We are a small orthopaedic workshop that makes prostheses to order, one wearer at a time.
We need a 3D printed, motorised right hand with forearm for adults who have lost the hand below the elbow.

1. About 50 a year. It is a middle-priced product: cost matters, but not ahead of use.
2. With all five digits it holds a phone, ball or cup of up to 0.5 kg. Thumb and index finger pinch small things.
3. The wearer picks a grip with one touch, then opens and closes it with two forearm muscles.
4. It closes fully within 3 s. Ten minutes of holding takes no more than a tenth of the charge.
5. An open digit takes 10 N at its pad, from the side or pushing it back, without damage.
6. At most 650 g with battery, without the wearer's own socket.
7. At most 420 mm from the forearm's open end to the middle fingertip, and 100 mm across the forearm.
8. The prosthetist laminates each socket and needs a seat for it at least 65 mm across the mouth and 35 mm deep. Socket and seat come off for washing.
9. Rain, spills and sweat must not harm it. It is not dipped.
10. It runs on a 7.4 V pack, with at most 20 W for the drives. It charges from our 15 V medical adapters (IEC 60601-1) and cannot move meanwhile. One switch cuts all drives.
11. We replace a broken digit or worn battery with hand tools and keep the rest.
12. We are a 3D printing workshop with one technician for assembly. We cannot pay for moulds.

---

**What the grip asks of the digits**

A 0.5 kg object weighs 4.9 N. Held between thumb and fingers it has two friction faces. With a soft coat I assume a coefficient of 0.6, so the thumb must press with 4.9 / (2 × 0.6) = 4.1 N, and four fingers share the reply at about 1 N each.

The other load case is the 10 N knock. A finger is 99 mm from knuckle to tip, so a sideways push at the tip puts 10 × 99 = 1.0 N m on the knuckle.

**Choosing the layout**

| Question | Chosen | Alternative | Why it loses |
|---|---|---|---|
| Finger drive | Screw actuator in the palm, 50 N on a 13.8 mm lever | Cords from motors in the forearm | 0.45 N m on a pulley of 7 mm radius is 64 N of cord pull. Opening needs a spring or second cord, and socket and electrics already fill the forearm |
| | | Gearmotor at the knuckle | 0.45 N m on a wheel of 6 mm radius is 75 N on its teeth, in a 16 mm width shared with pin and link |
| Digit | Two moving segments and one rigid link | Three segments | Three more pivots per digit: 15 a hand, 750 a year to ream and fit |
| Thumb position | Sixth actuator | Set with the other hand | One touch no longer selects a grip |
| Body | Palm and forearm in one piece | Two halves | The joint would cross the path of the fingers' twist, about 1.1 N m from each |

The one-piece body has a price: everything enters through its ends, the thumb's cut-out or an opening in the back.

**Four actuators side by side**

I buy six Actuonix PQ12 actuators: 6 V, 100:1, 20 mm stroke, 10 mm/s unloaded. The knuckles stand 19 to 21.5 mm apart and the fingers fan out, so at the rear ends of the cases the spacing closes to about 15.5 mm. The case is 15 × 21.5 mm, so it fits only on edge.

From open to 90 degrees the distance between the eyes grows from 42.2 to 61.7 mm. That takes 19.5 mm of the 20 mm stroke. The index stops at 84 degrees, just over the thumb's cradle.

**Force at each axis**

The least lever over the range counts.

| Axis | Needed | Drive at 50 N | Held without current, 35 N |
|---|---|---|---|
| Finger knuckle | 1 N × 96 mm = 0.10 N m | × 9.0 mm = 0.45 N m | 0.32 N m |
| Thumb base | 4.1 N × 113 mm = 0.46 N m | × 10.0 mm = 0.50 N m | 0.35 N m |
| Thumb swing | half the object's weight, 2.5 N × 107 mm = 0.27 N m | × 10.8 mm = 0.54 N m | 0.38 N m |

The lengths for knuckle and thumb base are those of the open digit and include the coupled tip's motion. The fingers can be switched off once they grip. The thumb cannot: its 0.35 N m is too little, so it stays on at 0.2 A. So does the swing: its 0.38 N m is less than the 0.43 N m of a brisk lift, worked out in the check below. Whether that current and the screw's friction together keep 50 N has to be tried.

**Knuckles and stops**

Each knuckle hangs on one arm 6.5 mm thick. With the 8 mm barrel kept, two arms in a 16 mm width would get about 3.8 mm each, and the segment could not slide on from the side. The single arm remains the weak spot for side knocks.

A brass pin is pressed through the arm, 5.06 mm in a 5.0 mm reamed seat. The segment runs on its 4.46 mm journal in a 4.5 mm bore. Collar screws tighten on brass, so clamping does not rest on nylon that creeps.

Pushed back with 10 N, an open finger would put 10 × 96 / 9.0 = 107 N on its actuator. So its lever lies on a heel of the finger base, about 8 mm from the axis, which takes roughly 120 N in compression instead.

**Thumb**

The thumb's cradle swings from -25 to 50 degrees on an axis leaning 24 degrees toward the palm. Its upper pivot is a horn on the shell; its lower one is a lug on a separate support that also holds the swing actuator. The pivots are 55.5 mm apart. The lower one floats 0.5 mm each way, so print scatter does not jam it.

**Pieces and how they are made**

At 50 hands a year no mould pays. Sintered PA12 needs no support structures inside the shell and takes heat-set inserts. Running bores are reamed after printing, so their size does not depend on the print.

| Pieces | Material | Process |
|---|---|---|
| Shell, service cover | PA12, bronze paint | Nylon powder printing, both upright so their layers match |
| Segments, tips | PA12, paint, soft polyurethane coat | Nylon powder printing on their side, pivots reamed |
| Finger bases, links, cradle, support | Black PA12 | Nylon powder printing, pivots reamed |
| Rack, battery hatch, socket cup | Black PA12 | Nylon powder printing |
| Knuckle pins, sleeves | Brass C360 | Turned |
| Controller board | FR4 | Etched, placed, soldered, lacquered |

The forearm wall is 2 mm and the palm's 2.2 mm. Behind the palm screws a beam about 7 mm deep and 20 mm high runs from side to side and bears the fingers' twist.

**Keeping water from the electrics**

The palm is open at knuckles and thumb, so I seal the forearm instead. A 1.4 mm wall closes the wrist. Six leads pass a split grommet, and two 4 mm holes drain the palm. Foam strips seal the back cover and the socket cup. Screws into the electrics' space have O-rings or sealing washers.

**Supply and leads**

The two-cell 850 mAh pack feeds a 5 A fuse, the main switch and a 6 V converter. Six stalled actuators take 6 × 0.55 A × 6 V = 19.8 W. A shunt for each lets the controller see when a digit meets the object. With the adapter plugged in, a transistor holds the actuators' supply off.

Actuator and muscle-sensor plugs have different pitches, 2 and 1.5 mm, so they cannot be exchanged. The thumb's lead lies in a loop for the swing.

**Assembly and service**

1. Set the inserts, press in the knuckle pins, and build each digit on its base or cradle with its actuator.
2. Slide the support and swing actuator in through the thumb's cut-out.
3. Lower the four fingers in from the top, each held by two palm screws, then hang the thumb.
4. Lay the grommet round the leads, push up the rack with its board, and fit battery, cup and cover.

A finger comes out after two palm screws. Its plug passes the wrist only with the grommet out, so the rack may have to come down first. For a new battery, take off the cover, pull one plug, and remove cup and hatch.

**Check against the brief**

| Need | Verdict |
|---|---|
| 50 a year, no moulds | No moulds: met, as every piece is printed, turned, etched or bought. One technician has about a week for each hand; whether that is enough has to be timed on the first one |
| Middle price | Not costed: prices for actuators, printing and board must be added up before release |
| Hold 0.5 kg | Missed in a brisk lift, to be tested at rest: the thumb's 4.4 N carries 5.3 N, against 4.9 N at rest and 8.0 N in the lift. A brisk lift needs the object wrapped against the palm. A hot cup must not hang on that, so the thumb actuator's lever must grow from 10 to 16 mm: 50 × 16 / 113 = 7.1 N, which carries 8.5 N, little more than the lift's 8.0 N. A coat more slippery than I assume could need a longer lever still, so its friction must be measured first. The cradle gets deeper, so the swing actuator close below it must move toward the wrist; where it and its support then fit has to be worked out |
| Pinch | To be tested: laid out for the index at 63 degrees and thumb at 45. The thumb does not reach the ring finger |
| One touch, two muscles | Provided by button and two sensors; the control program is still to be written |
| Close in 3 s | Met unloaded, 2.0 s; under load to be tested |
| Ten minutes' hold | About 9% of charge: thumb and swing 1.4 W each and logic 0.6 W for 10 min, from 6.3 Wh. To be tested, with the heat of both motors |
| 10 N on an open digit | Fingers to be tested: an estimated 25 MPa in the arm, where sintered PA12 breaks near 48. Knocks of about 20 N can break them. Thumb missed: a side push puts over 70 N on a 50 N actuator in any pose, and 10 × 102 / 10.8 = 94 N when swung flat. The swing lever must drive the cradle through a clutch with a single notch, into which the thumb clicks back. It needs room at the lower pivot and must let go between a brisk lift's 8.0 / 2 × 107 = 0.43 N m and the 0.54 N m that the actuator bears; whether it keeps to that when wet and worn has to be tried |
| 650 g | Met by estimate: I aim at 490 g, but the pieces add up to about 560 g. To be weighed |
| 420 mm long, 100 mm across | Met: 373 and 86.5 mm |
| Socket seat | Met: about 70 mm at the mouth's narrowest, between the sensors' flats, and 42 mm deep; three screws free it once the two sensors are peeled off |
| Rain, spills, sweat | To be tested. The six actuators stand in the open palm, outside the seals: Actuonix must confirm that they bear rain and spills, or they need covers of their own |
| 7.4 V, 20 W, adapter, switch | Met at the drives: 19.8 W with all six stalled, the converter's loss not counted. That loss takes the pack's share past 20 W: if you set the limit there, the control program must keep all six from stalling at once. The charger is laid out for 15 V and bears 32 V, and the drives are off meanwhile; the switch cuts them all |
| Replace digit or battery | Met with a 2 mm key: two screws free a finger, three the thumb, two the battery's hatch |

The digits also give noticeably under a side push, the thumb most. The hand is not made to lean on. Wearers will still prop themselves up on it and can fall if a digit snaps. The open fingers meet the table before the shell can, so I put a card with each hand that warns the wearer against it, and the prosthetist must repeat it at the fitting.

The model that follows still has the shallower cradle with the swing actuator close below it, and lacks the thumb's clutch and its longer lever. Both hold up the release: please give no hand to a wearer before they are built in and tested.

design.py (build123d, millimetres) builds the pieces and their assembly, and ends with product, the parts list, where each made piece names the folder of its shop programs. Its other words: bodies: what moves as one, the first standing still; joins: how the copies of a body hold; joints: a tree, each at 0 in the pose drawn; stops: copies that meet at the end of a range; loops: pins that close a linkage; cables: drawn only; order: each copy with the way it comes from, and how far; show: about six seconds of the product at work; stands: false if it is held, hung or bolted down; mounted: what a wall, door or bench holds; yearly: how many are made in a year; spec: the ratings, loads, sizes and flows of such a product; drives: what moves each axis; tools: tool points with their payload. Part 1 of 3:

FILE: design.py
"""HoFo hand: a printed right prosthetic hand with five linkage digits and six linear actuators."""
import functools
import math
from types import SimpleNamespace

from build123d import *


# ---------------------------------------------------------------- pivots
GAP, PLAY = 0.3, 0.2  # between printed faces that pass each other; between an eye and each prong of its fork
LEAD_IN, BORE_EDGE, FLARE = 0.3, 0.15, 0.5  # chamfer on each pin's nose and hole's mouth; on a running bore; on a fork's prongs
EYE_R, BARREL_R = 3.7, 4.1  # link eyes and lugs; the barrel of a middle joint
LUG, SHORT_LUG = 4, 3  # a lug is as thick as its insert is long
SCREW_D, CLEAR_D, HEAD_D, HEAD_H, HEAD_ROOM = 3, 3.2, 5.7, 1.65, 6.2  # ISO 7380 M3 in the joints and palm holes
COLLAR_D, COLLAR_H = 6.9, 0.6  # ISO 7380-2 M3, whose collar is the thrust washer of a pivot that is open on one side
INSERT_D, INSERT_L, INSERT_HOLE = 4, LUG, 6.5  # M3 heat-set insert and its blind hole
BORE_D = 4.5  # an eye that runs on a sleeve: reamed after printing, so never smaller than this
SLEEVE_D, SLEEVE_BORE, SLEEVE_EDGE = 4.46, 3.1, 0.1
SHORT, LONG, PROUD = 4, 7, 0.2  # lengths of the sleeves; a sleeve stands proud, so that the screw squeezes only metal
# An actuator's eye runs on the ground shank of a 3 x 8 shoulder screw, whose M2 end is tightened in an insert
EYE_SLOT, EYE_BORE, SHOULDER_D, SHOULDER_L, SHOULDER_HEAD, SHOULDER_THREAD, SMALL_INSERT_D = 4, 3, 2.96, 8, (5, 2), 2, 3
# A knuckle hangs on one arm. Its pin is pressed right through the arm, and a screw's collar is tightened on the pin's end, so no nylon is left under load
ARM_X, ARM_R, KNUCKLE_R = (1.5, 8), 5, 4.3
KNUCKLE_L, KNUCKLE_FLOAT, SEAT_D = 8, 0.1, 5
SPIGOT_D, SPIGOT_L, FLANGE_D, FLANGE_T = SEAT_D + 0.06, ARM_X[1] - ARM_X[0], 7.6, 0.8
PIN_L = SPIGOT_L + FLANGE_T + KNUCKLE_L + 2 * KNUCKLE_FLOAT
KNUCKLE_X = (ARM_X[0] - FLANGE_T - KNUCKLE_FLOAT - KNUCKLE_L, ARM_X[0] - FLANGE_T - KNUCKLE_FLOAT)


def fork(middle, slot, side, play=PLAY, pin=LONG):
    """From where to where along x the parts of a forked pivot lie. A long sleeve or a shoulder screw goes in from that side, through prong and eye, and seats on the insert in the lug."""
    seat = middle - side * slot / 2
    span = lambda a, b: tuple(sorted((seat + side * a, seat + side * b)))
    return SimpleNamespace(middle=middle, side=side, head=seat + side * pin, lug=span(-SHORT_LUG, 0), slot=span(0, slot), eye=span(play, slot - play), prong=span(slot, pin - PROUD), whole=span(-SHORT_LUG, pin - PROUD))


MIDDLE_FORK = fork(0.5, 5, 1)
FOOT_FORK = fork(-1, 5, -1)
EYE_FORK = fork(0, EYE_SLOT, 1, pin=SHOULDER_L)
SWING_FORK = fork(0, 5, 1, 0.5)  # the upper pivot holds the thumb along the swing axis, and this one floats

# ---------------------------------------------------------------- Actuonix PQ12: z along the rod from the rear eye, motor toward -y
ACT_EYES, ACT_STROKE = 42, 20
ACT_RATIO, ACT_MOST, ACT_RATED, ACT_SPEED = 100, 50, 40, 10  # gearing, N at most, N at peak power, mm/s unloaded; unpowered it holds 35 N
ACT_LENGTH, ACT_DEPTH, ACT_WIDTH = 36.5, 21.5, 15
ACT_BACK, ACT_EYE_GAP = 4, 4  # rod axis to the near edge; eye to the case
ACT_CORNER, ACT_EDGE, ACT_NOTCH_R, ACT_NOTCH_Y = 4.5, 0.6, 1.5, -7.5
ROD_D, ROD_L, TAB, TAB_R, TAB_HOLE = 6, 34, 3.4, 3, EYE_BORE
ACT_NOSE = (-12.5, -6.5)  # the motor's bearing stands out of the front face
ACT_LEAD = (-5.8, -7, ACT_EYE_GAP)  # where the lead leaves the rear face

# ---------------------------------------------------------------- digits: x across, y toward the back, z along; pins are (y, z) from the knuckle
HAND_TILT = 5  # the fingers lean toward the palm side
# knuckle x, y, z and fan angle
KNUCKLES = {"little": (-35, -6, 264.5, -10), "ring": (-16, -6, 270.5, -6.5), "middle": (5.5, -6, 274, 0.5), "index": (26.5, -6, 271, 4)}
FINGER_RANGE, THUMB_RANGE, SWING_RANGE = (0, 90), (0, 50), (-25, 50)
INDEX_RANGE = (0, 84)  # shut, the index finger lies just over the thumb's cradle
KNUCKLE = (0, 0)
# Rows of a sculpted body: z, x from, x to, y from, y to, fullness (2 an ellipse, 5 nearly square).
FINGER = SimpleNamespace(
    rod=(9, -10.5), rear=(9, -52.7), foot=(-10, -8.5), middle=(-5, 47), head=(8.5, 39.5), head_fork=fork(0, 4, 1),
    segment=[(-5, -3.6, 5.6, -9, 11.6, 4), (0.5, -7, 7.3, -10, 12, 3.6), (8, -7.5, 7.7, -12, 11.8, 3.4), (19, -7.7, 7.8, -13.7, 11.6, 3.4), (30, -7.8, 7.8, -13, 11.4, 3.4), (41.5, -7.6, 7.6, -11.2, 11, 3.4)],
    front=[(6, -6), (5.3, 1.6), (3.4, 4.3), (-7.4, 14), (-12, 16), (-15, 21)],  # the underside, which clears the base
    mouth=[(1.5, 43), (-4.6, 28), (-4.3, 21), (7, 21), (10, 28.5), (16, 30)],  # between pad and tongue
    passage=[(-16, 15), (-10.8, 19), (-4.6, 28), (7.4, 22), (4.4, 8), (4.4, 0), (-16, 0)],  # the link's way in from the side
    groove=[(-10.6, 16), (-7.2, 27), (-2, 43), (6, 43), (6, 16)],  # takes the link when the finger is shut
    link=[(-8.5, -3, 1, -12.3, -7.7, 2), (0, -3.4, 1, -9.8, -5.2, 2), (10, -4.2, 0.4, -4.8, -0.2, 2), (19, -4.6, 0, 0.4, 5, 2), (25, -4.9, 1, 3.3, 7.9, 2.2), (32, -4.8, 4.2, 5.5, 10.1, 2.8), (39.5, -4.6, 4.4, 6.2, 10.8, 3.4)],
    neck=[(-8.9, 47), (-8.9, 42.8), (-10, 41), (-10, 38), (-3.8, 38), (-2.2, 42.5), (-1.2, 47)], link_eye=FOOT_FORK.eye, fork_depth=6.5, tongue=(19, 29), tongue_from=2.5)
THUMB = SimpleNamespace(
    rod=(10, -10), rear=(10, -52.3), foot=(-10, -7), middle=(1, 47), head=(7, 40.5), head_fork=fork(-3, 4, -1),
    segment=[(-5, -3.6, 5.6, -8, 13.2, 4), (0.5, -7, 7.3, -9, 13, 3.6), (8, -7.5, 7.7, -10, 12.6, 3.4), (18, -7.7, 7.8, -11.2, 12, 3.4), (30, -7.8, 7.8, -9.8, 11.6, 3.4), (41.5, -7.6, 7.6, -7.8, 11.6, 3.4)],
    front=[(6.4, -6), (5.3, 2.2), (2.4, 5.6), (-6.5, 5.6), (-9.5, 14), (-13, 21)],
    mouth=[(0, 43), (-4, 27), (-4.5, 17), (6.5, 17), (10.4, 31.5), (16, 33)],
    passage=[(-16, 14), (-8, 15), (-4, 24), (6.5, 18), (4.4, 6), (4.4, 0), (-16, 0)],
    groove=[(-9.8, 12), (-4.6, 25), (1, 43), (6, 43), (6, 12)],
    link=[(-7, -3.6, 1, -12.4, -7.6, 2), (0, -3.7, 1, -9.8, -5.1, 2), (10, -4.1, 0.6, -5.4, -0.7, 2), (19, -4.4, 0.3, -1.5, 3.2, 2), (26, -5.6, 0.6, 1.6, 6.2, 2.4), (33.5, -7.3, 1.5, 4.6, 9.2, 3), (40.5, -7.4, 1.6, 4.7, 9.3, 3.4)],
    neck=[(-2.9, 47), (-3.8, 43.2), (-6.2, 41), (-6.2, 35), (-2.6, 35), (0.8, 41.5), (4.6, 46)], link_eye=(-4, 1.3), fork_depth=10, tongue=(18, 32), tongue_from=2.5)
STOP_Y, STOP_Z = (-7, -3.5), THUMB.front[3][1]  # the ear of the thumb's side wall lands on a pad on the knuckle's arm at the end of the range
PASSAGE_X, GROOVE_X = 2, -5.4  # the side wall begins; the groove's far side
SEGMENT_ROUND, SEGMENT_EDGE, PAD_EDGE, NECK_BLEND = 3, 1.5, 1.8, 1.1
HEEL_Z = (-10, -6)  # open, both prongs of a digit's lever lie on a heel of its base, so that a push on the hand passes the actuator by

# Tips, from the middle joint. collar: flares from the crease to the ledge. under: the slope below the ledge. tail: the lever that the link pushes to curl the tip.
LONG_TIP = SimpleNamespace(
    rows=[(-3.2, -1.9, 1.9, 8, 16.3, 2.4), (0, -3, 3, 3, 15.6, (2.6, 2.6, 2, 2)), (5, -5.6, 5.6, -1.5, 14.6, (2.8, 2.8, 1.8, 1.8)), (10, -7.2, 7.2, -3.6, 13.4, (3, 3, 2.1, 2.1)), (16, -8, 8, -3.2, 12.2, (2.8, 2.8, 2.6, 2.6)),
          (20.5, -7.8, 7.8, -2.2, 11.5, 2.6), (25.5, -7.6, 7.6, -2, 10.6, 2.6), (33.5, -7.6, 7.6, -4.2, 9.2, 2.4), (41, -7.2, 7.2, -5.6, 6.8, 2.3), (47, -5.8, 5.8, -4.8, 4.8, 2.1), (50.8, -3.5, 3.5, -2.9, 2.9, 2), (52.1, -1.7, 1.7, -1.4, 1.4, 2), (52.4, -0.5, 0.5, -0.4, 0.4, 2)],
    collar=[(14, -7.2, 7.2, -7, 5, 3.2), (27, -6.6, 6.6, -1.2, 7, 2.6)],
    under=[(-10, 19.5), (-3.6, 16.4), (-2.8, 13), (-0.8, 8), (-0.8, 5), (3.2, 3.8), (6, 1), (9.5, -4)], tail=[(10, -7.5), (17, -7.5), (14.5, 1), (8.5, 1)])
SHORT_TIP = SimpleNamespace(
    rows=[*LONG_TIP.rows[:5], (19.5, -7.8, 7.8, -2.4, 11.7, 2.6), (23, -7.6, 7.6, -2.2, 11, 2.6), (28, -7.6, 7.6, -4, 10, 2.4), (33.5, -7.2, 7.2, -5.2, 8, 2.3), (38.5, -5.8, 5.8, -4.2, 5.8, 2.1), (42, -3.5, 3.5, -1.8, 4, 2), (43.3, -1.7, 1.7, -0.2, 2.6, 2), (43.6, -0.5, 0.5, 0.8, 1.6, 2)],
    collar=[LONG_TIP.collar[0], (24.5, *LONG_TIP.collar[1][1:])], under=LONG_TIP.under, tail=LONG_TIP.tail)
THUMB_TIP = SimpleNamespace(
    rows=[(5.5, -6.2, 6.2, -4, 6.4, (3, 3, 2, 2)), (11, -7.4, 7.4, -5.4, 5.9, (3, 3, 2.4, 2.4)), (15.5, -7.7, 7.7, -5.5, 5.3, 2.6), (21, -7.5, 7.5, -5.4, 4.4, 2.5), (27, -7.6, 7.6, -6.9, 2.9, 2.4), (33, -7.4, 7.4, -7.9, 0.7, 2.5),
          (36.5, -6, 6, -7.4, -0.9, 2.4), (38.6, -3.8, 3.8, -6.3, -2.2, 2.2), (39.5, -1.7, 1.7, -5.2, -3.3, 2), (39.7, -0.6, 0.6, -4.6, -3.9, 2)],
    collar=[(11.5, -6.8, 6.8, -8.8, 2, 2.6), (22, -6.2, 6.2, -4.5, 2, 2.5)],
    under=[(-10, 16), (-6, 15), (-5, 12), (-2.4, 6.5), (-2.4, 4), (-2.4, -4)], tail=[(-1.5, -3), (3.5, -8.5), (8.5, -4), (3, 1.5)])
TIP_NECK = [(-3.2, 2), (3.6, 0), (4.4, 5), (5, 9.5), (-0.6, 9.5), (-2, 5.5)]
TIP_SLOT = [(-8, 4.6), (0, 4.2), (3.2, 0), (1.8, -9), (-8, -9)]  # where the segment's neck swings

# Finger base
BASE_W, BASE_FRONT, BASE_BACK, BASE_TOP = 16, -19, -9.2, -14.5
# Rows of its block: z, x from, x to, front, and the chamfers left and right, which clear the palm's corners and the thumb
BASE = [(BASE_TOP, -BASE_W / 2, BASE_W / 2, BASE_FRONT, 0.4, 0.4), (-20.5, -BASE_W / 2, BASE_W / 2, BASE_FRONT, 3, 3), (-44, -7.2, 7.2, BASE_FRONT, 2.6, 2.6),
        (-47.5, -7, 7, -17.6, 4, 3.4), (-50.5, -6.6, 6.8, -15.4, 4.2, 2.6), (-55, -5.3, 6.4, -13.4, 3, 2.6), (-58.3, -5, 6.2, -11, 1.6, 1.2)]
HOOK_T, THUMB_HOOK_T, SUPPORT_HOOK_T, HOOK_BLEND, HOOK_X = 9, 5, 7.5, 1.2, -3.8  # the hooks under the actuators: at their roots, and the side that the lead passes
KEY_W, KEY_H, KEY_Z, KEY_PLAY = 8, 2, (-38, -22.5), 0.2  # locates the base in the palm
# The knuckle's arm and the link's lug flare down to the block's front; a bridge behind the link's eye ties them together
ARM = [((-10.8, -9.6), 3.3), (KNUCKLE, ARM_R), ((-2, -10), 3.8)]
ARM_FOOT = [(-18.4, -16.5), (-18.4, -14.4), (-15.4, -12), (-13.2, -7.8), (-2, -3), (-2, -16.5)]
LINK_LUG = [(-18, -15.5), (-18, -14.3), (-15, -12.4), (-13.4, -9), (-7, -6.4), (-4, -9), (-4, -15.5)]
BRIDGE, THROAT_Z = [(-7.5, -13), (-7.5, -6.2), (-3.5, -4.8), (0, -6), (0, -13)], -13.6
PALM_SCREWS, PALM_SEAT, PALM_SCREW_L = (-26.5, -34), -23, 6

# Thumb: its knuckle, heading off the palm's plane and roll
THUMB_AT, THUMB_HEADING, THUMB_ROLL = (44.5, -58, 208.5), 45, 32
SWING_AT, SWING_TILT, SWING_SPAN = (28, -42, 233), 24, 55.5  # top of the swing axis, its lean, and down to the lower pivot
SWING_ROD, SWING_REAR = (13.6, 3), (12, -50.7)  # pins of the swing actuator from the lower pivot
SPINE_W, SPINE_Y, SPINE_BEND = 9, (-14.2, -8), 8.5
THUMB_ARM = (((-10.8, -19), 3), ((-8.8, -9.6), 4.6))
THUMB_RIB = (((-11, -17), 2.8), ((-8.6, -12.4), 3.6), ((-2.6, -8), 3.4))
FOOT_LUG_X = (THUMB.link_eye[0] - SHORT + PROUD, THUMB.link_eye[0] - PLAY)
# A stay behind the actuator ties the rear eye to the yoke and to the bar, and so closes the frame
STAY = [(-55.4, -11, -6, 6.4, 13.6, 4), (-47, -11.4, -6, 2.6, 13.6, 4), (-38, -12, -6, -2, 13.6, 4), (-28, -13.3, -6, -2.6, 13.6, 4), (-21, -13.1, -6, -5.6, 9, 4), (-16, -11.6, -5, -12, 1, 4), (-12.5, -10, -5, -12.6, -5, 3.5)]
YOKE = [(-34, -3, 3, -13.5, -8.5, 2.5), (-24, -6, 5.8, -14.5, -8.1, 3), (-17, -9, 8.2, -14.6, -8.1, 3.5), (-11.5, -8.4, 8.4, -13.6, -8.3, 4)]
# Along the swing axis: the fin and cap that reach the upper pivot, turned to lie along the spine, and the bar down to the lower one
FIN_TURN = -42
FIN = [(-15.5, -12, 8, -11.5, -8, 3), (-11, -8, 12, -12, -6.5, 3), (-6, -4.6, 11.6, -10.2, -5, 3.2), (-1, -2, 10.6, -8.2, -3.8, 3.4)]
CAP, CAP_T = [(-4, 4), (-4, -3), (-1.5, -8.6), (11, -8.6), (11, 1), (3, 4)], SHORT - PROUD - PLAY
BAR = [(-58, 8.4, 12.6, -0.6, 6, 4), (-50, 8.4, 14.2, -2.6, 6.8, 3.5), (-40, 7.4, 14.2, -3.8, 6.4, 3.5), (-30, 6.2, 13.6, -5, 4.6, 3.5), (-15, 5.4, 11.2, -7.6, -0.8, 3.5), (-2, 3.6, 8.2, -8.5, -3.6, 3.5)]
SUPPORT_X, SUPPORT_Y, FOOT_END, FOOT_T = (-7, 5), (-11.5, -7), -17, 3
SWELL, SWELL_Z = 1.5, (-32, -20)  # the spine is that much deeper where it stands free of the foot, and runs out between these
SUPPORT_SCREWS, SUPPORT_Z, SUPPORT_FACE, SUPPORT_SCREW_L = (-12, 3), 178, 3, 14  # from the back of the hand
TENON_X, TENON_H, TENON_PLAY, CHANNEL_LIP, CHANNEL_WALL = (-18, 8), 7.6, 0.1, 2.5, 2  # the support's tenon slides into a channel in the shell, up to its end

# ---------------------------------------------------------------- shell
WALL, PALM_WALL, RIM_ROUND = 2, 2.2, 0.8  # the forearm's wall, and that of the palm, which carries the digits
# z, x from, x to, y from, y to, and the fullness of its quarters: back right, back left, front left, front right
SHELL = [(0, -43.5, 43, -42.5, 42.5, 2), (17, -42.5, 42, -41.5, 41, 2), (36, -41.7, 39.2, -39.5, 38.5, 2), (75, -40.2, 31.5, -35.5, 32, 2), (114, -39, 24.3, -31, 25.5, 2),
         (134, -38.3, 21.5, -30, 22.5, 2.1), (150, -37.7, 21, -30.5, 20, 2.2), (166, -38, 23, -34, 18.5, (2.3, 2.3, 2.4, 2.3)), (183, -39.5, 31.5, -36.5, 17.5, (2.5, 2.6, 2.6, 2.4)),
         (200, -40.5, 41, -33.5, 17, (2.9, 3.1, 2.8, 2.6)), (218, -41, 40.5, -30.5, 17, (3.8, 4, 3.6, 3.4)), (236, -42.3, 38.5, -30, 17.5, (4.8, 4.8, 4.4, 4.4)), (252, -43.5, 37.5, -30, 17.5, (5, 4.8, 4.4, 4.6)),
         (270, -44.5, 37.5, -30, 17.5, (5, 4.8, 4.4, 4.6))]
TOP_EDGE, TOP_RISE = [(-52, 235.5), (-41, 238.5), (-27, 245), (-11, 251), (7, 254), (20, 254), (31, 251), (46, 241)], 12  # x, z at the palm's face; degrees up to the back
# The thumb's cut-out, from the palm side (x, z) and from the thumb side (y, z), with the radius at each corner
WINDOW_FRONT = [(60, 217, 0), (24.5, 219, 4), (23, 227.5, 4), (15, 233, 13), (3, 231.5, 12), (-3.6, 224, 15), (-8.8, 208, 4), (-3.3, 191, 30), (1.4, 181.5, 30), (7.6, 173, 20), (15, 167.5, 5), (60, 167.5, 0)]
WINDOW_SIDE = [(-60, 240, 0), (-18, 240, 0), (-16, 219, 12), (-10, 211, 12), (-9, 194, 9), (8, 187, 6), (8, 171, 5), (-22, 166, 0), (-60, 160, 0)]
# The horn that carries the thumb's upper pivot, in rows from the palm's face forward: -y, x from, x to, z from, z to
HORN, HORN_R, HORN_H = [(24, 9, 33, 219.5, 238, 3), (28.5, 12.5, 33.5, 220, 235, 2.8), (32, 18, 33.2, 220.5, 232.4, 2.6), (35.5, 22.5, 32.4, 221.5, 230.4, 2.6), (38.5, 24.4, 31.6, 222.5, 228.8, 2.6)], 4.2, 8.5
PAD_W, PAD_Z = 21, (KEY_Z[0] - 2, -20)  # the pads behind the palm screws run together into one beam from side wall to side wall, which bears the fingers' twist
BOSS_D = 9  # bosses for inserts and screws
# A wall across the wrist parts the open palm from the electrics. The leads pass a split grommet on a collar, and water leaves by two holes in the back
WRIST_Z, WRIST_T, DRAINS, DRAIN_D = 154, 1.4, (-25, 9), 4
GROMMET_Y, GROMMET, GROMMET_GRIP, GROMMET_LIP, GROMMET_SQUEEZE, GROMMET_ROWS, FLAT_LEAD = 7, (27, 8), 3, 1.2, 0.15, 2.6, (3.2, 1)
FOAM_T, FOAM_SQUEEZE = 2, 0.6  # the closed-cell strips that seal cover and cup, drawn at their free thickness

# ---------------------------------------------------------------- socket cup
# The prosthetist laminates the wearer's socket into the cup, behind the bead in its mouth, and carries it on past the cuff to clasp the elbow.
# The screws are left bare: these three take cup and socket off, for washing or to reach the battery. No lead passes through the cup or is fast to it.
CUP_Z, CUP_WALL, CUP_FLOOR, CUP_ROUND, BEAD_L, BEAD_H = (14, 58), 1.4, 2, 6, 4, 1.2
CUP_SCREWS, CUP_GRIP = [(-24, 1), (16, 1), (0, 19)], 4
O_RING, O_RING_GROOVE = 1, (5.4, 0.8)  # an O-ring under each screw's collar keeps sweat out; the collar bears on the nylon round it
SEAL_Z = (45, 50)  # the cup's rim bears in the cuff; from there it tapers off the wall, and wedges into the seal
# Two sensors, for the muscles that open and that close the hand, each on a foam pad that keeps it on the skin and peels off by its hook-and-loop back.
# They come on the cup's two flats, which suit a short stump, and the laminate is built up round them; their leads let the prosthetist set them anywhere in the socket, up to 170 mm nearer the elbow.
SENSOR, SENSOR_PAD, SENSOR_LEAD_X = (18, 27, 5), 2, 7
SENSOR_SEATS = {"extensor": ((-1.5, 35.1, 36), 0, 10), "flexor": ((-1.5, -36.3, 36), 180, 7.5)}  # on the cup's outside, turn, and the wall's lean
SEAT_DEPTH, SENSOR_CABLE = 3.6, 1.6  # a lead runs down an open groove in the cup's outside, and in round its rim
GROOVE_DEPTH, GROOVE_LEAN = 1.7, 1.6  # the groove is round and as wide as its lead; it leans outward, so that the lead fills it flush under the cuff's seal
COIL_AT, COIL_R, COIL_PITCH = (-3.3, -1.4), 27, 1.8  # their slack lies coiled on the cup

# ---------------------------------------------------------------- electrics in the forearm
RACK_X, RACK_Y, RACK_W, RACK_TOP, RACK_WAIST = -8, (-7, -4.5), 44, 142, 18
COMB_W, COMB_T, COMB_Y, COMB_SLOT, COMB_MOUTH, COMB_LIP = 24.8, 2.6, 12.6, (3.6, 2.8), 1.3, 1.4  # each slot takes two flat leads, slipped in edgewise
BULKHEAD_Z, BULKHEAD_PLAY, RACK_SCREWS = (65, 69), 1, [(25, -3), (-12.5, -27), (-29.5, 11.5)]
# The battery goes in lead last. Its lead lies in an open groove under the bulkhead, and its plug goes up through a window beside its socket.
BATTERY, BATTERY_PLAY, BATTERY_LIFT, POCKET_WALL = (30, 13, 55), 0.4, 7, 1.4
BATTERY_GROOVE, PLUG_WINDOW, PLUG_WINDOW_Y = (7, 2.2), (14, 12), 18
SENSOR_SLIT, SENSOR_SLIT_Y = 4.6, 14.4  # off that window; it grips the sensors' leads
HATCH_T, HATCH_SCREWS, HATCH_RIBS = 2, 40, (-12, 0, 12)
BOARD, BOARD_CORNER, BOARD_T, BOARD_Z, BOARD_HOLES, STANDOFF = (44, 64), 2, 1.6, 105, (36, 56), 3.5
COVER_W, COVER_Z, COVER_R = 48.6, (71, 150), (7, 14)  # the opening in the back of the forearm, and its lower and upper corners
LEDGE_W, LEDGE_T = 3, 1.4  # carries the cover's gasket
LEDGE_FOOT = (11.5, 2)  # y of the ledge's flat underside at its lower and upper end: it follows the forearm's taper, so the ledge ends blunt
COVER_SCREWS, COVER_SCREW_Z, COVER_SEAT, COVER_GRIP = 33.4, 112, 14.5, 2
WASHER_D, WASHER_T, WASHER_SQUEEZE = 6, 0.6, 0.1  # a rubber washer seals each of the cover's screws; it is drawn at its free thickness
COVER_FLOOR = COVER_GRIP - WASHER_T + WASHER_SQUEEZE
PANEL_AT, PANEL_TILT, PANEL, PANEL_T = (RACK_X, 22.3, 104), 9.5, (24, 38), 2
SWITCH_AT, SWITCH_WINDOW, JACK_AT, JACK_D, BUTTON_AT, BUTTON_D, LAMP_AT, LAMP_D = (0, 8), (19.3, 13), (-6, -8), 8, (6.5, -8), 8, (1.5, -15.5), 3.3
POWER_PIN_D, POWER_PIN_Y = 1.7, 0.55  # holes for the JST VH headers; the headers' pins and the finer holes are left out
PLUG_GRIP = 0.04  # a plug's friction fit
# JST ZH, PH and VH headers by their pitch: length beyond the outer pins, width, height, and the height with the plug
HEADER_SIZES = {1.5: (3, 3.5, 4.5, 5.6), 2: (3.9, 4.5, 6, 8), 3.96: (3.9, 8.5, 9.4, 16.5)}
# Sockets on the board: ways, pitch, and the x and y of their middles. The 3.3 V sensors have a series of their own, so that none mates with an actuator's 6 V socket.
SOCKETS = {"index": (3, 2, -9.4, 28), "swing": (3, 2, 0, 28), "ring": (3, 2, 9.4, 28), "thumb": (3, 2, -9.4, 21), "middle": (3, 2, 0, 21), "little": (3, 2, 9.4, 21),
           "extensor": (3, 1.5, 16.4, -19.2), "flexor": (3, 1.5, 16.4, -13.4), "panel": (4, 2, 15.9, -7.6), "charger": (2, 2, -17.4, -19), "battery": (3, 3.96, 5.4, -26), "switch": (2, 3.96, -6, -26)}
LEAD_X = sorted({RACK_X - SOCKETS[name][2] for name in KNUCKLES})  # where the actuators' leads pass grommet and comb, in pairs
BATTERY_LEAD_X = RACK_X - SOCKETS["battery"][2]

# ---------------------------------------------------------------- frames
FINGER_AT = {name: Pos(x, y, z) * Rot(HAND_TILT, fan, 0) for name, (x, y, z, fan) in KNUCKLES.items()}
THUMB_FRAME = Pos(THUMB_AT) * Rot(0, 0, -THUMB_HEADING) * Rot(0, 90, 0) * Rot(0, 0, THUMB_ROLL - 90)
SWING_FRAME = Pos(SWING_AT) * Rot(SWING_TILT, 0, 0)
SUPPORT_FRAME = SWING_FRAME * Pos(0, 0, -SWING_SPAN) * Rot(0, 90, 0)
BOARD_FRAME = Pos(RACK_X, RACK_Y[1] + STANDOFF, BOARD_Z) * Rot(0, 0, 180) * Rot(90, 0, 0)
PANEL_FRAME = Pos(PANEL_AT) * Rot(0, 0, 180) * Rot(90 - PANEL_TILT, 0, 0)
SEAT_AT = {name: Pos(at) * Rot(0, 0, turn) * Rot(90 + lean, 0, 0) for name, (at, turn, lean) in SENSOR_SEATS.items()}
SENSOR_AT = {name: at * Pos(0, 0, SEAT_DEPTH + SENSOR_PAD) for name, at in SEAT_AT.items()}
GROOVE_AT = {name: at * Pos(0, 0, GROOVE_DEPTH - SENSOR_CABLE / 2) * Rot(-GROOVE_LEAN, 0, 0) for name, at in SEAT_AT.items()}
CUP_SEATS = [Pos(*at, BULKHEAD_Z[0] - CUP_GRIP) for at in CUP_SCREWS]
GROMMET_FRAME = Pos(RACK_X, GROMMET_Y, WRIST_Z)
HATCH_AT = (RACK_X, RACK_Y[0] - BATTERY_PLAY - BATTERY[1] / 2, BULKHEAD_Z[0])
BATTERY_FRAME = Pos(HATCH_AT) * Pos(0, 0, BATTERY_LIFT)
BOARD_SCREWS = [(i * BOARD_HOLES[0] / 2, k * BOARD_HOLES[1] / 2) for i in (-1, 1) for k in (-1, 1)]
LOW = (Align.CENTER, Align.CENTER, Align.MIN)


# ---------------------------------------------------------------- sketches and features that the pieces share
def flowing(rows, count):
    """Rows at even steps, on smooth curves through the given ones that never overshoot them."""
    rows = [(*r[:5], *(r[5] if isinstance(r[5], tuple) else [r[5]] * 4)) for r in rows]
    steps = [math.hypot(b[0] - a[0], max(abs(v - u) for u, v in zip(a[1:5], b[1:5]))) for a, b in zip(rows, rows[1:])]
    rates = [[(v - u) / h for u, v in zip(a, b)] for a, b, h in zip(rows, rows[1:], steps)]
    slopes = [rates[0], *([2 * p * q / (p + q) if p * q > 0 else 0 for p, q in zip(a, b)] for a, b in zip(rates, rates[1:])), rates[-1]]
    out = []
    for i in range(count):
        s, k = i * sum(steps) / (count - 1), 0
        while k < len(steps) - 1 and s > steps[k]:
            s, k = s - steps[k], k + 1
        t, h = s / steps[k], steps[k]
        out.append([(1 + 2 * t) * (1 - t) ** 2 * a + t * (1 - t) ** 2 * h * p + t * t * (3 - 2 * t) * b + t * t * (t - 1) * h * q for a, b, p, q in zip(rows[k], rows[k + 1], slopes[k], slopes[k + 1])])
    return out


def round_points(row, count):
    """Points round the section of one row, from the middle of its back."""
    z, x0, x1, y0, y1, *fullness = row
    points = []
    for k in range(count):
        turn = (90 + 360 * k / count) % 360
        c, s, n = math.cos(math.radians(turn)), math.sin(math.radians(turn)), fullness[int(turn // 90)]
        r = (abs(c) ** n + abs(s) ** n) ** (-1 / n)
        points.append(Vector((x0 + x1) / 2 + (x1 - x0) / 2 * r * c, (y0 + y1) / 2 + (y1 - y0) / 2 * r * s, z))
    return points


def closed(points):
    return Wire([Edge.make_spline(points, periodic=True, parameters=list(range(len(points) + 1)))])


def sculpted(rows, count=14, points=20, wall=0):
    """A smooth solid along z through its rows; with a wall, the room inside it."""
    rings = [round_points(row, points) for row in flowing(rows, count)]
    if wall:
        inner = []
        for i, ring in enumerate(rings):
            below, above = rings[max(i - 1, 0)], rings[min(i + 1, count - 1)]
            normals = [(ring[(k + 1) % points] - ring[k - 1]).cross(above[k] - below[k]).normalized() for k in range(points)]
            past = Vector(0, 0, (i == count - 1) - (i == 0))
            inner.append([p - Vector(n.X, n.Y) * (wall / (n.X ** 2 + n.Y ** 2)) + past for p, n in zip(ring, normals)])
        rings = inner
    return Solid.make_loft([closed(ring) for ring in rings])


def outline(points, radius=0, corners=None, discs=()):
    """A polygon with rounded corners (all, or those at the points given), joined with discs (centre, radius)."""
    with BuildSketch(mode=Mode.PRIVATE) as sketch:
        if points:
            area = sum(a[0] * b[1] - a[1] * b[0] for a, b in zip(points, [*points[1:], points[0]]))
            Polygon(*(points if area > 0 else points[::-1]), align=None)
        if radius:
            fillet([v for v in sketch.vertices() if corners is None or any(math.dist((v.X, v.Y), c) < 0.01 for c in corners)], radius)
        for centre, r in discs:
            with Locations(centre):
                Circle(r)
    return sketch.sketch


def rounded(corners):
    """A polygon through corners (u, v, radius)."""
    with BuildSketch(mode=Mode.PRIVATE) as sketch:
        add(outline([corner[:2] for corner in corners]))
        for u, v, radius in corners:
            if radius:
                fillet(sketch.vertices().sort_by_distance((u, v, 0))[0], radius)
    return sketch.sketch


def strut(*discs):
    """Discs (centre, radius), each joined to the next by their tangents."""
    with BuildSketch(mode=Mode.PRIVATE) as sketch:
        for (a, ra), (b, rb) in zip(discs, discs[1:]):
            way, spread = math.atan2(b[1] - a[1], b[0] - a[0]), math.acos((ra - rb) / math.dist(a, b))
            rim = lambda c, r, turn: (c[0] + r * math.cos(way + turn), c[1] + r * math.sin(way + turn))
            with BuildLine():
                ThreePointArc(rim(a, ra, spread), rim(a, ra, math.pi), rim(a, ra, -spread))
                Line(rim(a, ra, -spread), rim(b, rb, -spread))
                ThreePointArc(rim(b, rb, -spread), rim(b, rb, 0), rim(b, rb, spread))
                Line(rim(b, rb, spread), rim(a, ra, spread))
            make_face()
    return sketch.sketch


def plate(sketch, x0, x1, edge=0, at=Location(), plane=Plane.YZ):
    """A side view drawn out from x0 to x1, with its two rims rounded."""
    with BuildPart(mode=Mode.PRIVATE) as part:
        extrude(plane.offset(x0) * sketch, amount=x1 - x0, dir=plane.z_dir)
        if edge:
            sides = part.faces().filter_by(plane)
            fillet([e for face in sides for e in face.edges()], edge)
    return part.part.moved(at)


def disc(centre, r):
    return outline((), discs=[(centre, r)])


def block(x, y, z, radius=0):
    """A box between two values of x, y and z, its upright edges rounded."""
    return plate(outline([(x[0], y[0]), (x[1], y[0]), (x[1], y[1]), (x[0], y[1])], radius), *z, plane=Plane.XY)


def across(pin, x, way=1):
    """The place on a pin's axis at x, its z pointing along way * x."""
    return Pos(x, *pin) * Rot(0, 90 * way, 0)


def hole(place, d, depth, through=True):
    """A hole from a place along its z, with a lead-in at each mouth."""
    r, edge = d / 2, BORE_EDGE if d in (BORE_D, SEAT_D, EYE_BORE) else LEAD_IN
    end = [(r, depth - edge), (r + edge, depth), (0, depth)] if through else [(r, depth), (0, depth)]
    with BuildPart(mode=Mode.PRIVATE) as part:
        revolve(Plane.XZ * outline([(0, 0), (r + edge, 0), (r, edge), *end]), Axis.Z)
    return part.part.moved(place)


def bore(pin, d, x0, x1):
    return hole(across(pin, x0), d, x1 - x0)


def flare(pin, slot, turn, r=EYE_R):
    """The lead-in of a fork, whose mouth faces turn degrees from z toward -y."""
    x0, x1 = slot
    funnel = [(x0 + FLARE / 2, r - 3 * FLARE), (x1 - FLARE / 2, r - 3 * FLARE), (x1 + 1.5 * FLARE, r + FLARE), (x0 - 1.5 * FLARE, r + FLARE)]
    return plate(outline(funnel), -r, r, at=Pos(0, *pin) * Rot(turn, 0, 0), plane=Plane.XZ)


def fork_holes(pin, f, turn, r=EYE_R, lug=None):
    return [bore(pin, INSERT_D, *(lug or f.lug)), bore(pin, BORE_D, *f.prong), flare(pin, f.slot, turn, r)]


def shaft(place, d, z0, z1):
    return plate(disc((0, 0), d / 2), z0, z1, at=place, plane=Plane.XY)


def counterbore(place, grip, room=HEAD_ROOM):
    """A screw's clearance hole from its seat along the place's z, and the room for its head."""
    with BuildPart(mode=Mode.PRIVATE) as part:
        revolve(Plane.XZ * outline([(0, -10), (room / 2, -10), (room / 2, 0), (CLEAR_D / 2 + 0.1, 0), (CLEAR_D / 2 + 0.1, grip + 0.2), (0, grip + 0.2)]), Axis.Z)
    return part.part.moved(place)


def cut(*solids):
    add(list(solids), mode=Mode.SUBTRACT)


def less(a, b):
    return a[0] - b[0], a[1] - b[1]


def eye_fork(side_view):
    """A prong and a lug for an actuator's eye."""
    add([plate(side_view, *EYE_FORK.lug), plate(side_view, *EYE_FORK.prong)])


def eye_fork_holes(pin, turn):
    return [bore(pin, SMALL_INSERT_D, *EYE_FORK.lug), bore(pin, EYE_BORE, *EYE_FORK.prong), flare(pin, EYE_FORK.slot, turn)]


def heel(d, root):
    """Reaches back from the knuckle's arm to the face of the lever."""
    (z0, z1), face = HEEL_Z, d.rod[0] - EYE_R
    return plate(outline([(root, z0), (face, z0), (face, z1), (root, z1)], 0.5), *EYE_FORK.whole)


def hook_top(pin):
    return pin[1] + ACT_EYE_GAP - 2 * GAP


def hook(pin, root, deep):
    """The foot of a spine: it reaches round the actuator's rear and holds its eye."""
    (y, z), top, half = pin, hook_top(pin), EYE_SLOT / 2
    side = outline([(root, top), (y - 5, top), (y, z + EYE_R - 0.2), (y, z - EYE_R + 0.2), (root + 6, top - deep), (root, top - deep)], discs=[(pin, EYE_R)])
    add(plate(side, *EYE_FORK.whole))
    cut(block((HOOK_X - 3, HOOK_X), (y + ACT_LEAD[1] - 2.5, y + ACT_LEAD[1] + 2.2), (top - deep - 1, top + 1), 0.8))  # passes the lead
    cut(plate(outline([(y - TAB_R - 1, z - 8), (y + 8, z - 8), (y + 8, z + 8), (y - TAB_R - 1, z + 8)]), -half, half))
    cut(*eye_fork_holes(pin, -90))


def hook_blend(pin, back, x0, x1):
    """Rounds the corner between a spine's back and its hook."""
    top = hook_top(pin)
    corner = [(back - 1, top - 1), (back + 3, top - 1), (back + 3, top), (back, top), (back, top + 3), (back - 1, top + 3)]
    return plate(outline(corner, HOOK_BLEND, corner[3:4]), x0, x1)


def actuator_room(spine_back, rod, length=30):
    """What the front of an actuator needs as it rocks: its case, with a round corner where the arm begins, and its nose."""
    z, half = rod[1] - ACT_EYE_GAP + 0.5, ACT_WIDTH / 2 + 2 * GAP
    case = rounded([(spine_back, z - length, 0), (spine_back, z, 1.5), (spine_back + 4.5, z + 1.6, 0), (18, z + 1.6, 0), (18, z - length, 0)])
    nose = rounded([(spine_back + 4.6, z, 0), (spine_back + 5.6, z + 3.2, 1), (18, z + 3.2, 0), (18, z, 0)])
    return [plate(case, -half, half), plate(nose, 2.5 - half, half - 3)]


# ---------------------------------------------------------------- digits
def first_segment(d):
    """Pad in front, tongue behind, one side wall; the link passes between them."""
    (x0, x1), top = MIDDLE_FORK.eye, d.segment[-1][0]
    left, right = x0 - NECK_BLEND - 0.1, x1 + NECK_BLEND + 0.1
    front_view = [(x0, top + 9), (x0, top), (left, top), (left, top - 9), (right, top - 9), (right, top), (x1, top), (x1, top + 9)]
    with BuildPart() as neck:
        add(plate(outline(d.neck, 2, d.neck[1:2]), -10, 10))
        add(plate(outline(front_view, NECK_BLEND, [(x0, top), (x1, top)]), -20, 20, plane=Plane.XZ), mode=Mode.INTERSECT)
    with BuildPart() as part:
        add(sculpted(d.segment, 12, 24))
        fillet(part.faces().sort_by(Axis.Z)[-1].edges(), PAD_EDGE)
        ear = d.front[3] if d is THUMB else None
        cut(plate(outline([*d.front, (-20, d.front[-1][1]), (-20, d.front[0][1])], SEGMENT_ROUND, [p for p in d.front[1:-1] if p != ear]), -10, 10))
        fillet([e for e in part.edges(Select.LAST).filter_by(GeomType.BSPLINE) if e.center().Z > STOP_Z + 1], SEGMENT_EDGE)
        cut(plate(outline([*d.mouth, (d.mouth[-1][0], d.mouth[0][1])], SEGMENT_ROUND + 1, d.mouth[1:4]), -10, 10))
        cut(plate(outline(d.passage, SEGMENT_ROUND, d.passage[1:2]), -10, PASSAGE_X))
        cut(plate(outline(d.groove), GROOVE_X, PASSAGE_X))
        # the tongue's round end
        with BuildSketch(Plane.XZ.offset(-d.tongue_from)):
            with Locations((0, d.tongue[0])):
                Rectangle(20, 20, align=(Align.CENTER, Align.MIN))
                Ellipse(8.2, d.tongue[1] - d.tongue[0], mode=Mode.SUBTRACT)
        extrude(amount=-15, mode=Mode.SUBTRACT)
        # knuckle barrel and its web
        add(plate(strut((KNUCKLE, KNUCKLE_R), ((6.5, 1.5), KNUCKLE_R + 0.4)), *KNUCKLE_X))
        # lever for the actuator's rod, flat in front, where it lies on the heel
        eye_fork(strut((d.rod, EYE_R), ((d.rod[0], HEEL_Z[1]), EYE_R), ((d.rod[0] - 0.2, 0), EYE_R - 0.6)))
        cut(plate(disc(KNUCKLE, ARM_R + GAP), ARM_X[0] - GAP, 10))
        # the middle joint's eye, on its neck, which is blended into the pad
        add([neck.part, plate(disc(d.middle, BARREL_R), x0, x1)])
        cut(shaft(across(KNUCKLE, KNUCKLE_X[0]), COLLAR_D + 4 * GAP, -5, 0))
        cut(bore(KNUCKLE, BORE_D, *KNUCKLE_X), bore(d.middle, BORE_D, *MIDDLE_FORK.eye), *eye_fork_holes(d.rod, 180))
    return part.part


def tip(d, t):
    """The tip with its crease and ledge, the forked barrel, and the tail for the link; its origin is the middle joint."""
    head = less(d.head, d.middle)
    with BuildPart() as part:
        add(sculpted(t.rows, 36, 20))
        add(sculpted(t.collar, 2))
        cut(plate(outline([*t.under, (t.under[0][0], t.under[-1][1])], 1, t.under[1:-2]), -10, 10))
        add(plate(outline(TIP_NECK, discs=[((0, 0), BARREL_R)]), *MIDDLE_FORK.whole))
        add(plate(outline(t.tail, discs=[(head, EYE_R)]), *d.head_fork.eye))
        cut(plate(outline(TIP_SLOT, discs=[((0, 0), BARREL_R + GAP)]), *MIDDLE_FORK.slot))
        cut(*fork_holes((0, 0), MIDDLE_FORK, 150, BARREL_R), bore(head, BORE_D, *d.head_fork.eye))
    return part.part


def link(d, foot_hole):
    """A round, bowed link with an eye at its foot and a fork at its head."""
    z, (x0, x1) = d.head[1], d.head_fork.slot
    with BuildPart() as part:
        add(sculpted(d.link, 20, 16))
        add(plate(disc(d.foot, EYE_R), *d.link_eye, 0.3))
        add(plate(disc(d.head, EYE_R), *d.head_fork.whole, 0.3))
        slot = [(x0, z - d.fork_depth), (x1, z - d.fork_depth), (x1, z + 8), (x0, z + 8)]
        cut(plate(outline(slot, 1.5, slot[:2]), -20, 20, plane=Plane.XZ))
        cut(bore(d.foot, foot_hole, *d.link_eye), *fork_holes(d.head, d.head_fork, 0))
    return part.part


def make_first_segment():
    return first_segment(FINGER)


def make_thumb_segment():
    return first_segment(THUMB)


def make_fingertip():
    return tip(FINGER, LONG_TIP)


def make_little_fingertip():
    return tip(FINGER, SHORT_TIP)


def make_thumb_tip():
    return tip(THUMB, THUMB_TIP)


def make_finger_link():
    return link(FINGER, BORE_D)


def make_thumb_link():
    return link(THUMB, INSERT_D)


def palm_screw(z, y):
    """The place on a palm screw's axis at y, its z pointing into the hand."""
    return Pos(0, y, z) * Rot(-90, 0, 0)


def make_finger_base():
    """A deep block along the actuator, a hook below, and above it a lug for the link and an arm for the knuckle."""
    d, f = FINGER, FOOT_FORK
    with BuildPart() as part:
        loft([Pos(0, 0, z) * outline([(x0, BASE_BACK), (x0, y + left), (x0 + left, y), (x1 - right, y), (x1, y + right), (x1, BASE_BACK)]) for z, x0, x1, y, left, right in BASE], ruled=True)
        add(plate(outline([(BASE_FRONT + 1, KEY_Z[0]), (BASE_FRONT - KEY_H, KEY_Z[0]), (BASE_FRONT - KEY_H, KEY_Z[1]), (BASE_FRONT + 1, KEY_Z[1] + 1.5)]), -KEY_W / 2, KEY_W / 2))
        # arm and lug, with a round throat between them and the bridge behind
        add([plate(strut(*ARM), *ARM_X, 0.6), plate(outline(ARM_FOOT, 5, ARM_FOOT[2:3]), *ARM_X, 0.6)])
        add(plate(outline(LINK_LUG, 3, LINK_LUG[2:3], [(d.foot, EYE_R)]), f.prong[0], ARM_X[0]))
        add(plate(outline(BRIDGE, 2, BRIDGE[1:4]), f.prong[0], ARM_X[0]))
        throat = [(f.slot[0], THROAT_Z), (f.slot[1], THROAT_Z), (f.slot[1], 0), (f.slot[0], 0)]
        cut(plate(outline(throat, 2, throat[:2]), -d.foot[0], 20, plane=Plane.XZ), plate(strut((d.foot, EYE_R + GAP), ((d.foot[0] + 1.5, 0), EYE_R + GAP)), *f.slot))
        add(heel(d, -3))
        cut(*actuator_room(BASE_BACK, d.rod))
        add(hook_blend(d.rear, BASE_BACK, *EYE_FORK.whole))
        hook(d.rear, BASE_BACK - 1, HOOK_T)
        cut(*fork_holes(d.foot, f, 45, lug=(f.lug[0], ARM_X[1]))[:2], flare(d.foot, (f.slot[0], f.slot[1] - 2 * FLARE), 0), bore(KNUCKLE, SEAT_D, *ARM_X))
        cut(*[hole(palm_screw(z, BASE_FRONT - KEY_H), INSERT_D, INSERT_HOLE, False) for z in PALM_SCREWS])
    return part.part

def make_thumb_cradle():
    """The thumb's base: spine, hook and arm as on a finger, hung on the swing axis by a fin above and a fork below."""
    d, f, (y0, y1), half = THUMB, SWING_FORK, SPINE_Y, EYE_SLOT / 2
    swing, lower = THUMB_FRAME.inverse() * SWING_FRAME, THUMB_FRAME.inverse() * SUPPORT_FRAME
    top, middle, wall = hook_top(d.rear), (y0 + y1) / 2, -STAY[0][1]
    with BuildPart() as part:
        side = [(y0, -14), (y0, top - THUMB_HOOK_T), (0, top - THUMB_HOOK_T), (0, top), (y1, top), (y1, -14)]
        add(plate(outline(side, SPINE_BEND, side[1:2]), -SPINE_W / 2, SPINE_W / 2))
        fillet([e for e in part.edges() if abs(e.center().X) > 1 and (e.geom_type == GeomType.CIRCLE or e.center().Y < y0 + 0.01 or e.center().Z < top - THUMB_HOOK_T + 0.01)], 2.5)
        add(sculpted(YOKE, 8))
        # arm for the knuckle with the stop's pad, lug for the link
        add([plate(strut(*THUMB_ARM, (KNUCKLE, ARM_R)), *ARM_X, 0.8), heel(d, -4)])
        add(plate(outline([(STOP_Y[0] - 1.5, STOP_Z - 2), (STOP_Y[0], STOP_Z), (STOP_Y[1], STOP_Z), (STOP_Y[1] + 1.5, STOP_Z - 2)]), ARM_X[0] + 0.5, ARM_X[1] - 0.5, at=Rot(THUMB_RANGE[1], 0, 0)))
        add(plate(strut(*THUMB_RIB), FOOT_LUG_X[0] + 0.8, ARM_X[0] + 1))
        add(plate(strut(((middle, -15), 2.7), (d.foot, EYE_R)), *FOOT_LUG_X, 0.6))
        # fin, cap, bar and stay
        add(sculpted(FIN, 8).moved(swing * Rot(0, 0, FIN_TURN)))
        add(sculpted(BAR, 12, 16).moved(swing))
        add(plate(outline(CAP, 3.5), -CAP_T, 0, 0.8, swing * Rot(0, 0, FIN_TURN), Plane.XY))
        add(sculpted(STAY, 12))
        cut(*actuator_room(y1, d.rod, d.rod[1] - ACT_EYE_GAP + 0.5 - top))
        cut(block((-ACT_WIDTH / 2 - 2 * GAP, 0.5 - SPINE_W / 2), (y1, d.rear[0] - EYE_R - 1), (top - 8, top + 1)))  # the way out for the lead
        add(plate(strut((d.rear, EYE_R - 0.3), ((d.rear[0] - 1.2, d.rear[1]), EYE_R - 0.5)), 1 - wall, -half - 1))
        add(hook_blend(d.rear, y1, 0.5 - SPINE_W / 2, SPINE_W / 2))
        hook(d.rear, -4, THUMB_HOOK_T)
        cut(shaft(across(d.rear, EYE_FORK.lug[0], -1), SMALL_INSERT_D + 0.6, 0, wall))  # passes the insert
        # lower fork, with the swing lever
        lever = strut((KNUCKLE, EYE_R + 0.2), ((2.2, 10), 3), (SWING_ROD, EYE_R))
        add(plate(lever, *f.whole, at=lower))
        add(plate(disc(SWING_ROD, EYE_R), *EYE_FORK.prong, at=lower))
        cut(plate(outline([(-6, -6), (-6, 7.5), (6.5, 7.5), (6.5, -6)]), *f.slot, at=lower), plate(outline([(6, -6), (6, 7.5), (9, 7.5), (9, 16), (20, 16), (20, -6)]), -half, half, at=lower))
        cut(plate(disc(d.foot, EYE_R + 2 * GAP), FOOT_LUG_X[1], ARM_X[0]))
        cut(bore(d.foot, BORE_D, *FOOT_LUG_X), bore(KNUCKLE, SEAT_D, *ARM_X), hole(swing * Rot(180, 0, 0), BORE_D, CAP_T))
        cut(*[one.moved(lower) for one in (*fork_holes(KNUCKLE, f, 150, EYE_R + 0.2), *eye_fork_holes(SWING_ROD, -110), shaft(across(SWING_ROD, EYE_FORK.lug[0], -1), SMALL_INSERT_D + 1, 0, 1))])
    return part.part


def support_screw(x, y):
    """The place on a support screw's axis at y, its z pointing into the hand."""
    return Pos(x, y, SUPPORT_Z) * Rot(90, 0, 0)


def make_thumb_support():
    """Lies across the heel of the palm: spine and hook for the swing actuator, the lower pivot's lug, and a foot to the back wall."""
    (x0, x1), (y0, y1) = SUPPORT_X, SUPPORT_Y
    world, rear, floor = SUPPORT_FRAME.inverse(), SWING_REAR[1], ACT_WIDTH / 2 + 2 * GAP
    section = lambda front: outline([(x0, y1 + 1), (x0, front), (x1, front), (x1, y1 + 1)], 3.5, [(x0, front), (x1, front)])
    with BuildPart() as swell:
        loft([Pos(0, 0, z) * section(front) for z, front in ((SWELL_Z[0], y0), (SWELL_Z[1], y0 - SWELL), (0, y0 - SWELL))], ruled=True)
        add(block(SUPPORT_X, (y0 - SWELL, y1), (SWELL_Z[0], -5)), mode=Mode.INTERSECT)
    with BuildPart() as part:
        side = [(y0, -5), (y0, rear + 8), (y1 - 2, rear - 3), (y1, rear - 3), (y1, -5)]
        add(plate(outline(side, 0), x0, x1))
        add(plate(section(y0), rear - 4, 0, plane=Plane.XY), mode=Mode.INTERSECT)
        add(swell.part)
        add(plate(strut(((y0 + 2.8, -7.5), 2.2), (KNUCKLE, EYE_R)), *SWING_FORK.eye))
        add(plate(strut(((y0 + 2.8, -9.5), 2.4), ((-5.4, -5), 2.6)), x0 + 2.5, x1 - 1, 0.8))
        hook(SWING_REAR, y1 - 1, SUPPORT_HOOK_T)
        # foot
        add(plate(outline([(x1 - 2, y1), (x1 - 2, y1 - 3), (floor, y1 - 3), (floor + FOOT_T, y1 + 1), (floor + FOOT_T, 15), (floor, 15), (floor, y1)]), hook_top(SWING_REAR) - 1, FOOT_END, plane=Plane.XY))
        end_wall = [(0, y1), (x1 - 2, y1 - 1), (floor, y1 - 1), (floor + FOOT_T, y1 + 1), (floor + FOOT_T, SWING_REAR[0] - 4), (0, SWING_REAR[0] - 4)]
        add(plate(outline(end_wall), hook_top(SWING_REAR) - SUPPORT_HOOK_T + 1, hook_top(SWING_REAR), plane=Plane.XY))
        (left, right), low, high = TENON_X, SUPPORT_Z - TENON_H / 2, SUPPORT_Z + TENON_H / 2
        add(from_back(outline([(left, low + 1), (left + 1, low), (right, low), (right, high), (left + 1, high), (left, high - 1)]), SUPPORT_FACE - 9, SUPPORT_FACE).moved(world))
        cut(block((-floor, floor), (y1, 30), (hook_top(SWING_REAR), FOOT_END + 2)))
        cut(bore(KNUCKLE, BORE_D, *SWING_FORK.eye), shaft(across(SWING_REAR, EYE_FORK.prong[1]), HEAD_ROOM, 0, 10))
        cut(*[hole(world * support_screw(x, SUPPORT_FACE), INSERT_D, INSERT_HOLE, False) for x in SUPPORT_SCREWS])
    return part.part


# ---------------------------------------------------------------- shell
@functools.cache
def skin(wall=0):
    return sculpted(SHELL, 30, 56, wall)


def cuff(z, inset):
    """The forearm's section at z, that far inside its skin."""
    _, x0, x1, y0, y1, *_ = min(flowing(SHELL, 1000), key=lambda row: abs(row[0] - z))
    with BuildSketch(Plane.XY.offset(z), mode=Mode.PRIVATE) as sketch:
        with Locations(((x0 + x1) / 2, (y0 + y1) / 2)):
            Ellipse((x1 - x0) / 2 - inset, (y1 - y0) / 2 - inset)
    return sketch.sketch


def cover_screws():
    return [(RACK_X + side * COVER_SCREWS / 2, COVER_SCREW_Z) for side in (-1, 1)]


def from_back(sketch, y0, y1):
    """An outline in x and z, drawn out from y0 to y1."""
    return plate(sketch, -y1, -y0, plane=Plane.XZ)


def cover_outline(inset=0, front=5):
    w, z0, z1, (low, high) = COVER_W / 2 - inset, COVER_Z[0] + inset, COVER_Z[1] - inset, (r - inset for r in COVER_R)
    return from_back(rounded([(RACK_X - w, z0, low), (RACK_X + w, z0, low), (RACK_X + w, z1, high), (RACK_X - w, z1, high)]), front, 50)


def grommet_outline(grow, z0, z1):
    end, r = (GROMMET[0] - GROMMET[1]) / 2, GROMMET[1] / 2 + grow
    return plate(strut(((-end, 0), r), ((end, 0), r)), z0, z1, plane=Plane.XY)


def make_shell():
    """Palm and forearm in one piece, open at both ends, with the cut-out and the horn for the thumb."""
    # bosses for the rack, lugs and a ledge for the service cover
    lugs = [plate(strut((at, BOSS_D / 2 - 0.5), ((at[0] * 1.3, at[1] * 1.3), BOSS_D / 2 + 1)), BULKHEAD_Z[1], BULKHEAD_Z[1] + 8.5, plane=Plane.XY) for at in RACK_SCREWS]
    lugs += [from_back(strut(((x, z), BOSS_D / 2 - 0.5), ((2 * x - RACK_X, z), BOSS_D / 2 + 1.5)), COVER_SEAT - LUG - GAP, COVER_SEAT) for x, z in cover_screws()]
    gasket_bed = WALL + FOAM_T - FOAM_SQUEEZE
    with BuildPart() as ledge:
        add(cover_outline(-LEDGE_T, 0))
        low, high = COVER_Z[0] - 2 * LEDGE_T, COVER_Z[1] + 2 * LEDGE_T
        cut(plate(outline([(LEDGE_FOOT[0], low), (LEDGE_FOOT[1], high), (-5, high), (-5, low)]), RACK_X - COVER_W, RACK_X + COVER_W))
        cut(skin(gasket_bed + LEDGE_T))
    with BuildPart() as recess:
        add(cover_outline())
        cut(skin(gasket_bed))
    # two bosses from the back wall carry the channel for the thumb support
    (left, right), slot = TENON_X, TENON_H / 2 + TENON_PLAY
    with BuildPart() as channel:
        add(block((left - CHANNEL_WALL, right), (SUPPORT_FACE - CHANNEL_LIP, SUPPORT_FACE + CHANNEL_WALL + 0.5), (SUPPORT_Z - slot - CHANNEL_WALL, SUPPORT_Z + slot + CHANNEL_WALL)))
        side = [(left - TENON_PLAY, slot), (right - 1, slot), (right + 1, slot + 1.5), (right + 1, -slot - 1.5), (right - 1, -slot), (left - TENON_PLAY, -slot)]
        cut(from_back(outline([(x, SUPPORT_Z + z) for x, z in side]), -5, SUPPORT_FACE))
        add([shaft(support_screw(x, SUPPORT_FACE + 1), BOSS_D, -30, 0) for x in SUPPORT_SCREWS])
    with BuildPart() as opening:
        add(cover_outline(LEDGE_W))
        cut(*lugs)
    with BuildPart() as forearm:
        add(skin(WALL))
        split(bisect_by=Plane.XY.offset(WRIST_Z), keep=Keep.BOTTOM)
        cut(ledge.part)
        cut(*lugs)
    with BuildPart() as palm:
        add(skin(PALM_WALL))
        split(bisect_by=Plane.XY.offset(WRIST_Z + WRIST_T))
        for frame in FINGER_AT.values():
            cut(block((-PAD_W / 2, PAD_W / 2), (-40, BASE_FRONT - GAP), PAD_Z).moved(frame))
        cut(channel.part, grommet_outline(GROMMET_LIP + 0.4, 1, GROMMET_GRIP).moved(GROMMET_FRAME))
    with BuildPart() as window:
        add(plate(rounded(WINDOW_FRONT), -20, 70, plane=Plane.XZ))
        add(plate(rounded(WINDOW_SIDE), -20, 70), mode=Mode.INTERSECT)
        cut(channel.part)
    with BuildPart() as part:
        add(skin())
        add(sculpted(HORN, 8).moved(Rot(90, 0, 0)))
        cut(forearm.part, palm.part)
        fillet(part.faces().sort_by(Axis.Z)[0].edges(), RIM_ROUND)
        cut(grommet_outline(0, -1, GROMMET_GRIP + 1).moved(GROMMET_FRAME))
        cut(*[from_back(disc((x, WRIST_Z + WRIST_T + DRAIN_D / 2 - GAP), DRAIN_D / 2), GROMMET_Y + 2, 30) for x in DRAINS])
        # the arched top edge
        with BuildSketch(Plane.XZ.offset(-SHELL[-1][3])):
            with BuildLine():
                Spline(*TOP_EDGE)
                Polyline(TOP_EDGE[-1], (TOP_EDGE[-1][0], 290), (TOP_EDGE[0][0], 290), TOP_EDGE[0])
            make_face()
        extrude(amount=60, both=True, dir=(0, 1, math.tan(math.radians(TOP_RISE))), mode=Mode.SUBTRACT)
        cut(window.part)
        # barrel for the thumb's upper pivot
        top = PROUD - SHORT
        add(shaft(SWING_FRAME, 2 * HORN_R, top - HORN_H, top))
        cut(hole(SWING_FRAME * Pos(0, 0, top) * Rot(180, 0, 0), INSERT_D, INSERT_HOLE, False))
        # a groove and two counterbored holes for each finger base
        for frame in FINGER_AT.values():
            cut(block((-KEY_W / 2 - KEY_PLAY, KEY_W / 2 + KEY_PLAY), (BASE_FRONT - KEY_H, BASE_FRONT + 1), (KEY_Z[0] - GAP, 0)).moved(frame))
            cut(*[counterbore(frame * palm_screw(z, PALM_SEAT), PALM_SCREW_L - INSERT_L) for z in PALM_SCREWS])
        cut(*[counterbore(support_screw(x, SUPPORT_FACE + SUPPORT_SCREW_L - INSERT_L), SUPPORT_SCREW_L - INSERT_L) for x in SUPPORT_SCREWS])
        cut(*[hole(Pos(*at, BULKHEAD_Z[1]), INSERT_D, INSERT_HOLE, False) for at in RACK_SCREWS])
        cut(recess.part)
        cut(opening.part)
        cut(*[hole(Pos(x, COVER_SEAT, z) * Rot(90, 0, 0), INSERT_D, LUG + GAP) for x, z in cover_screws()])
    return part.part
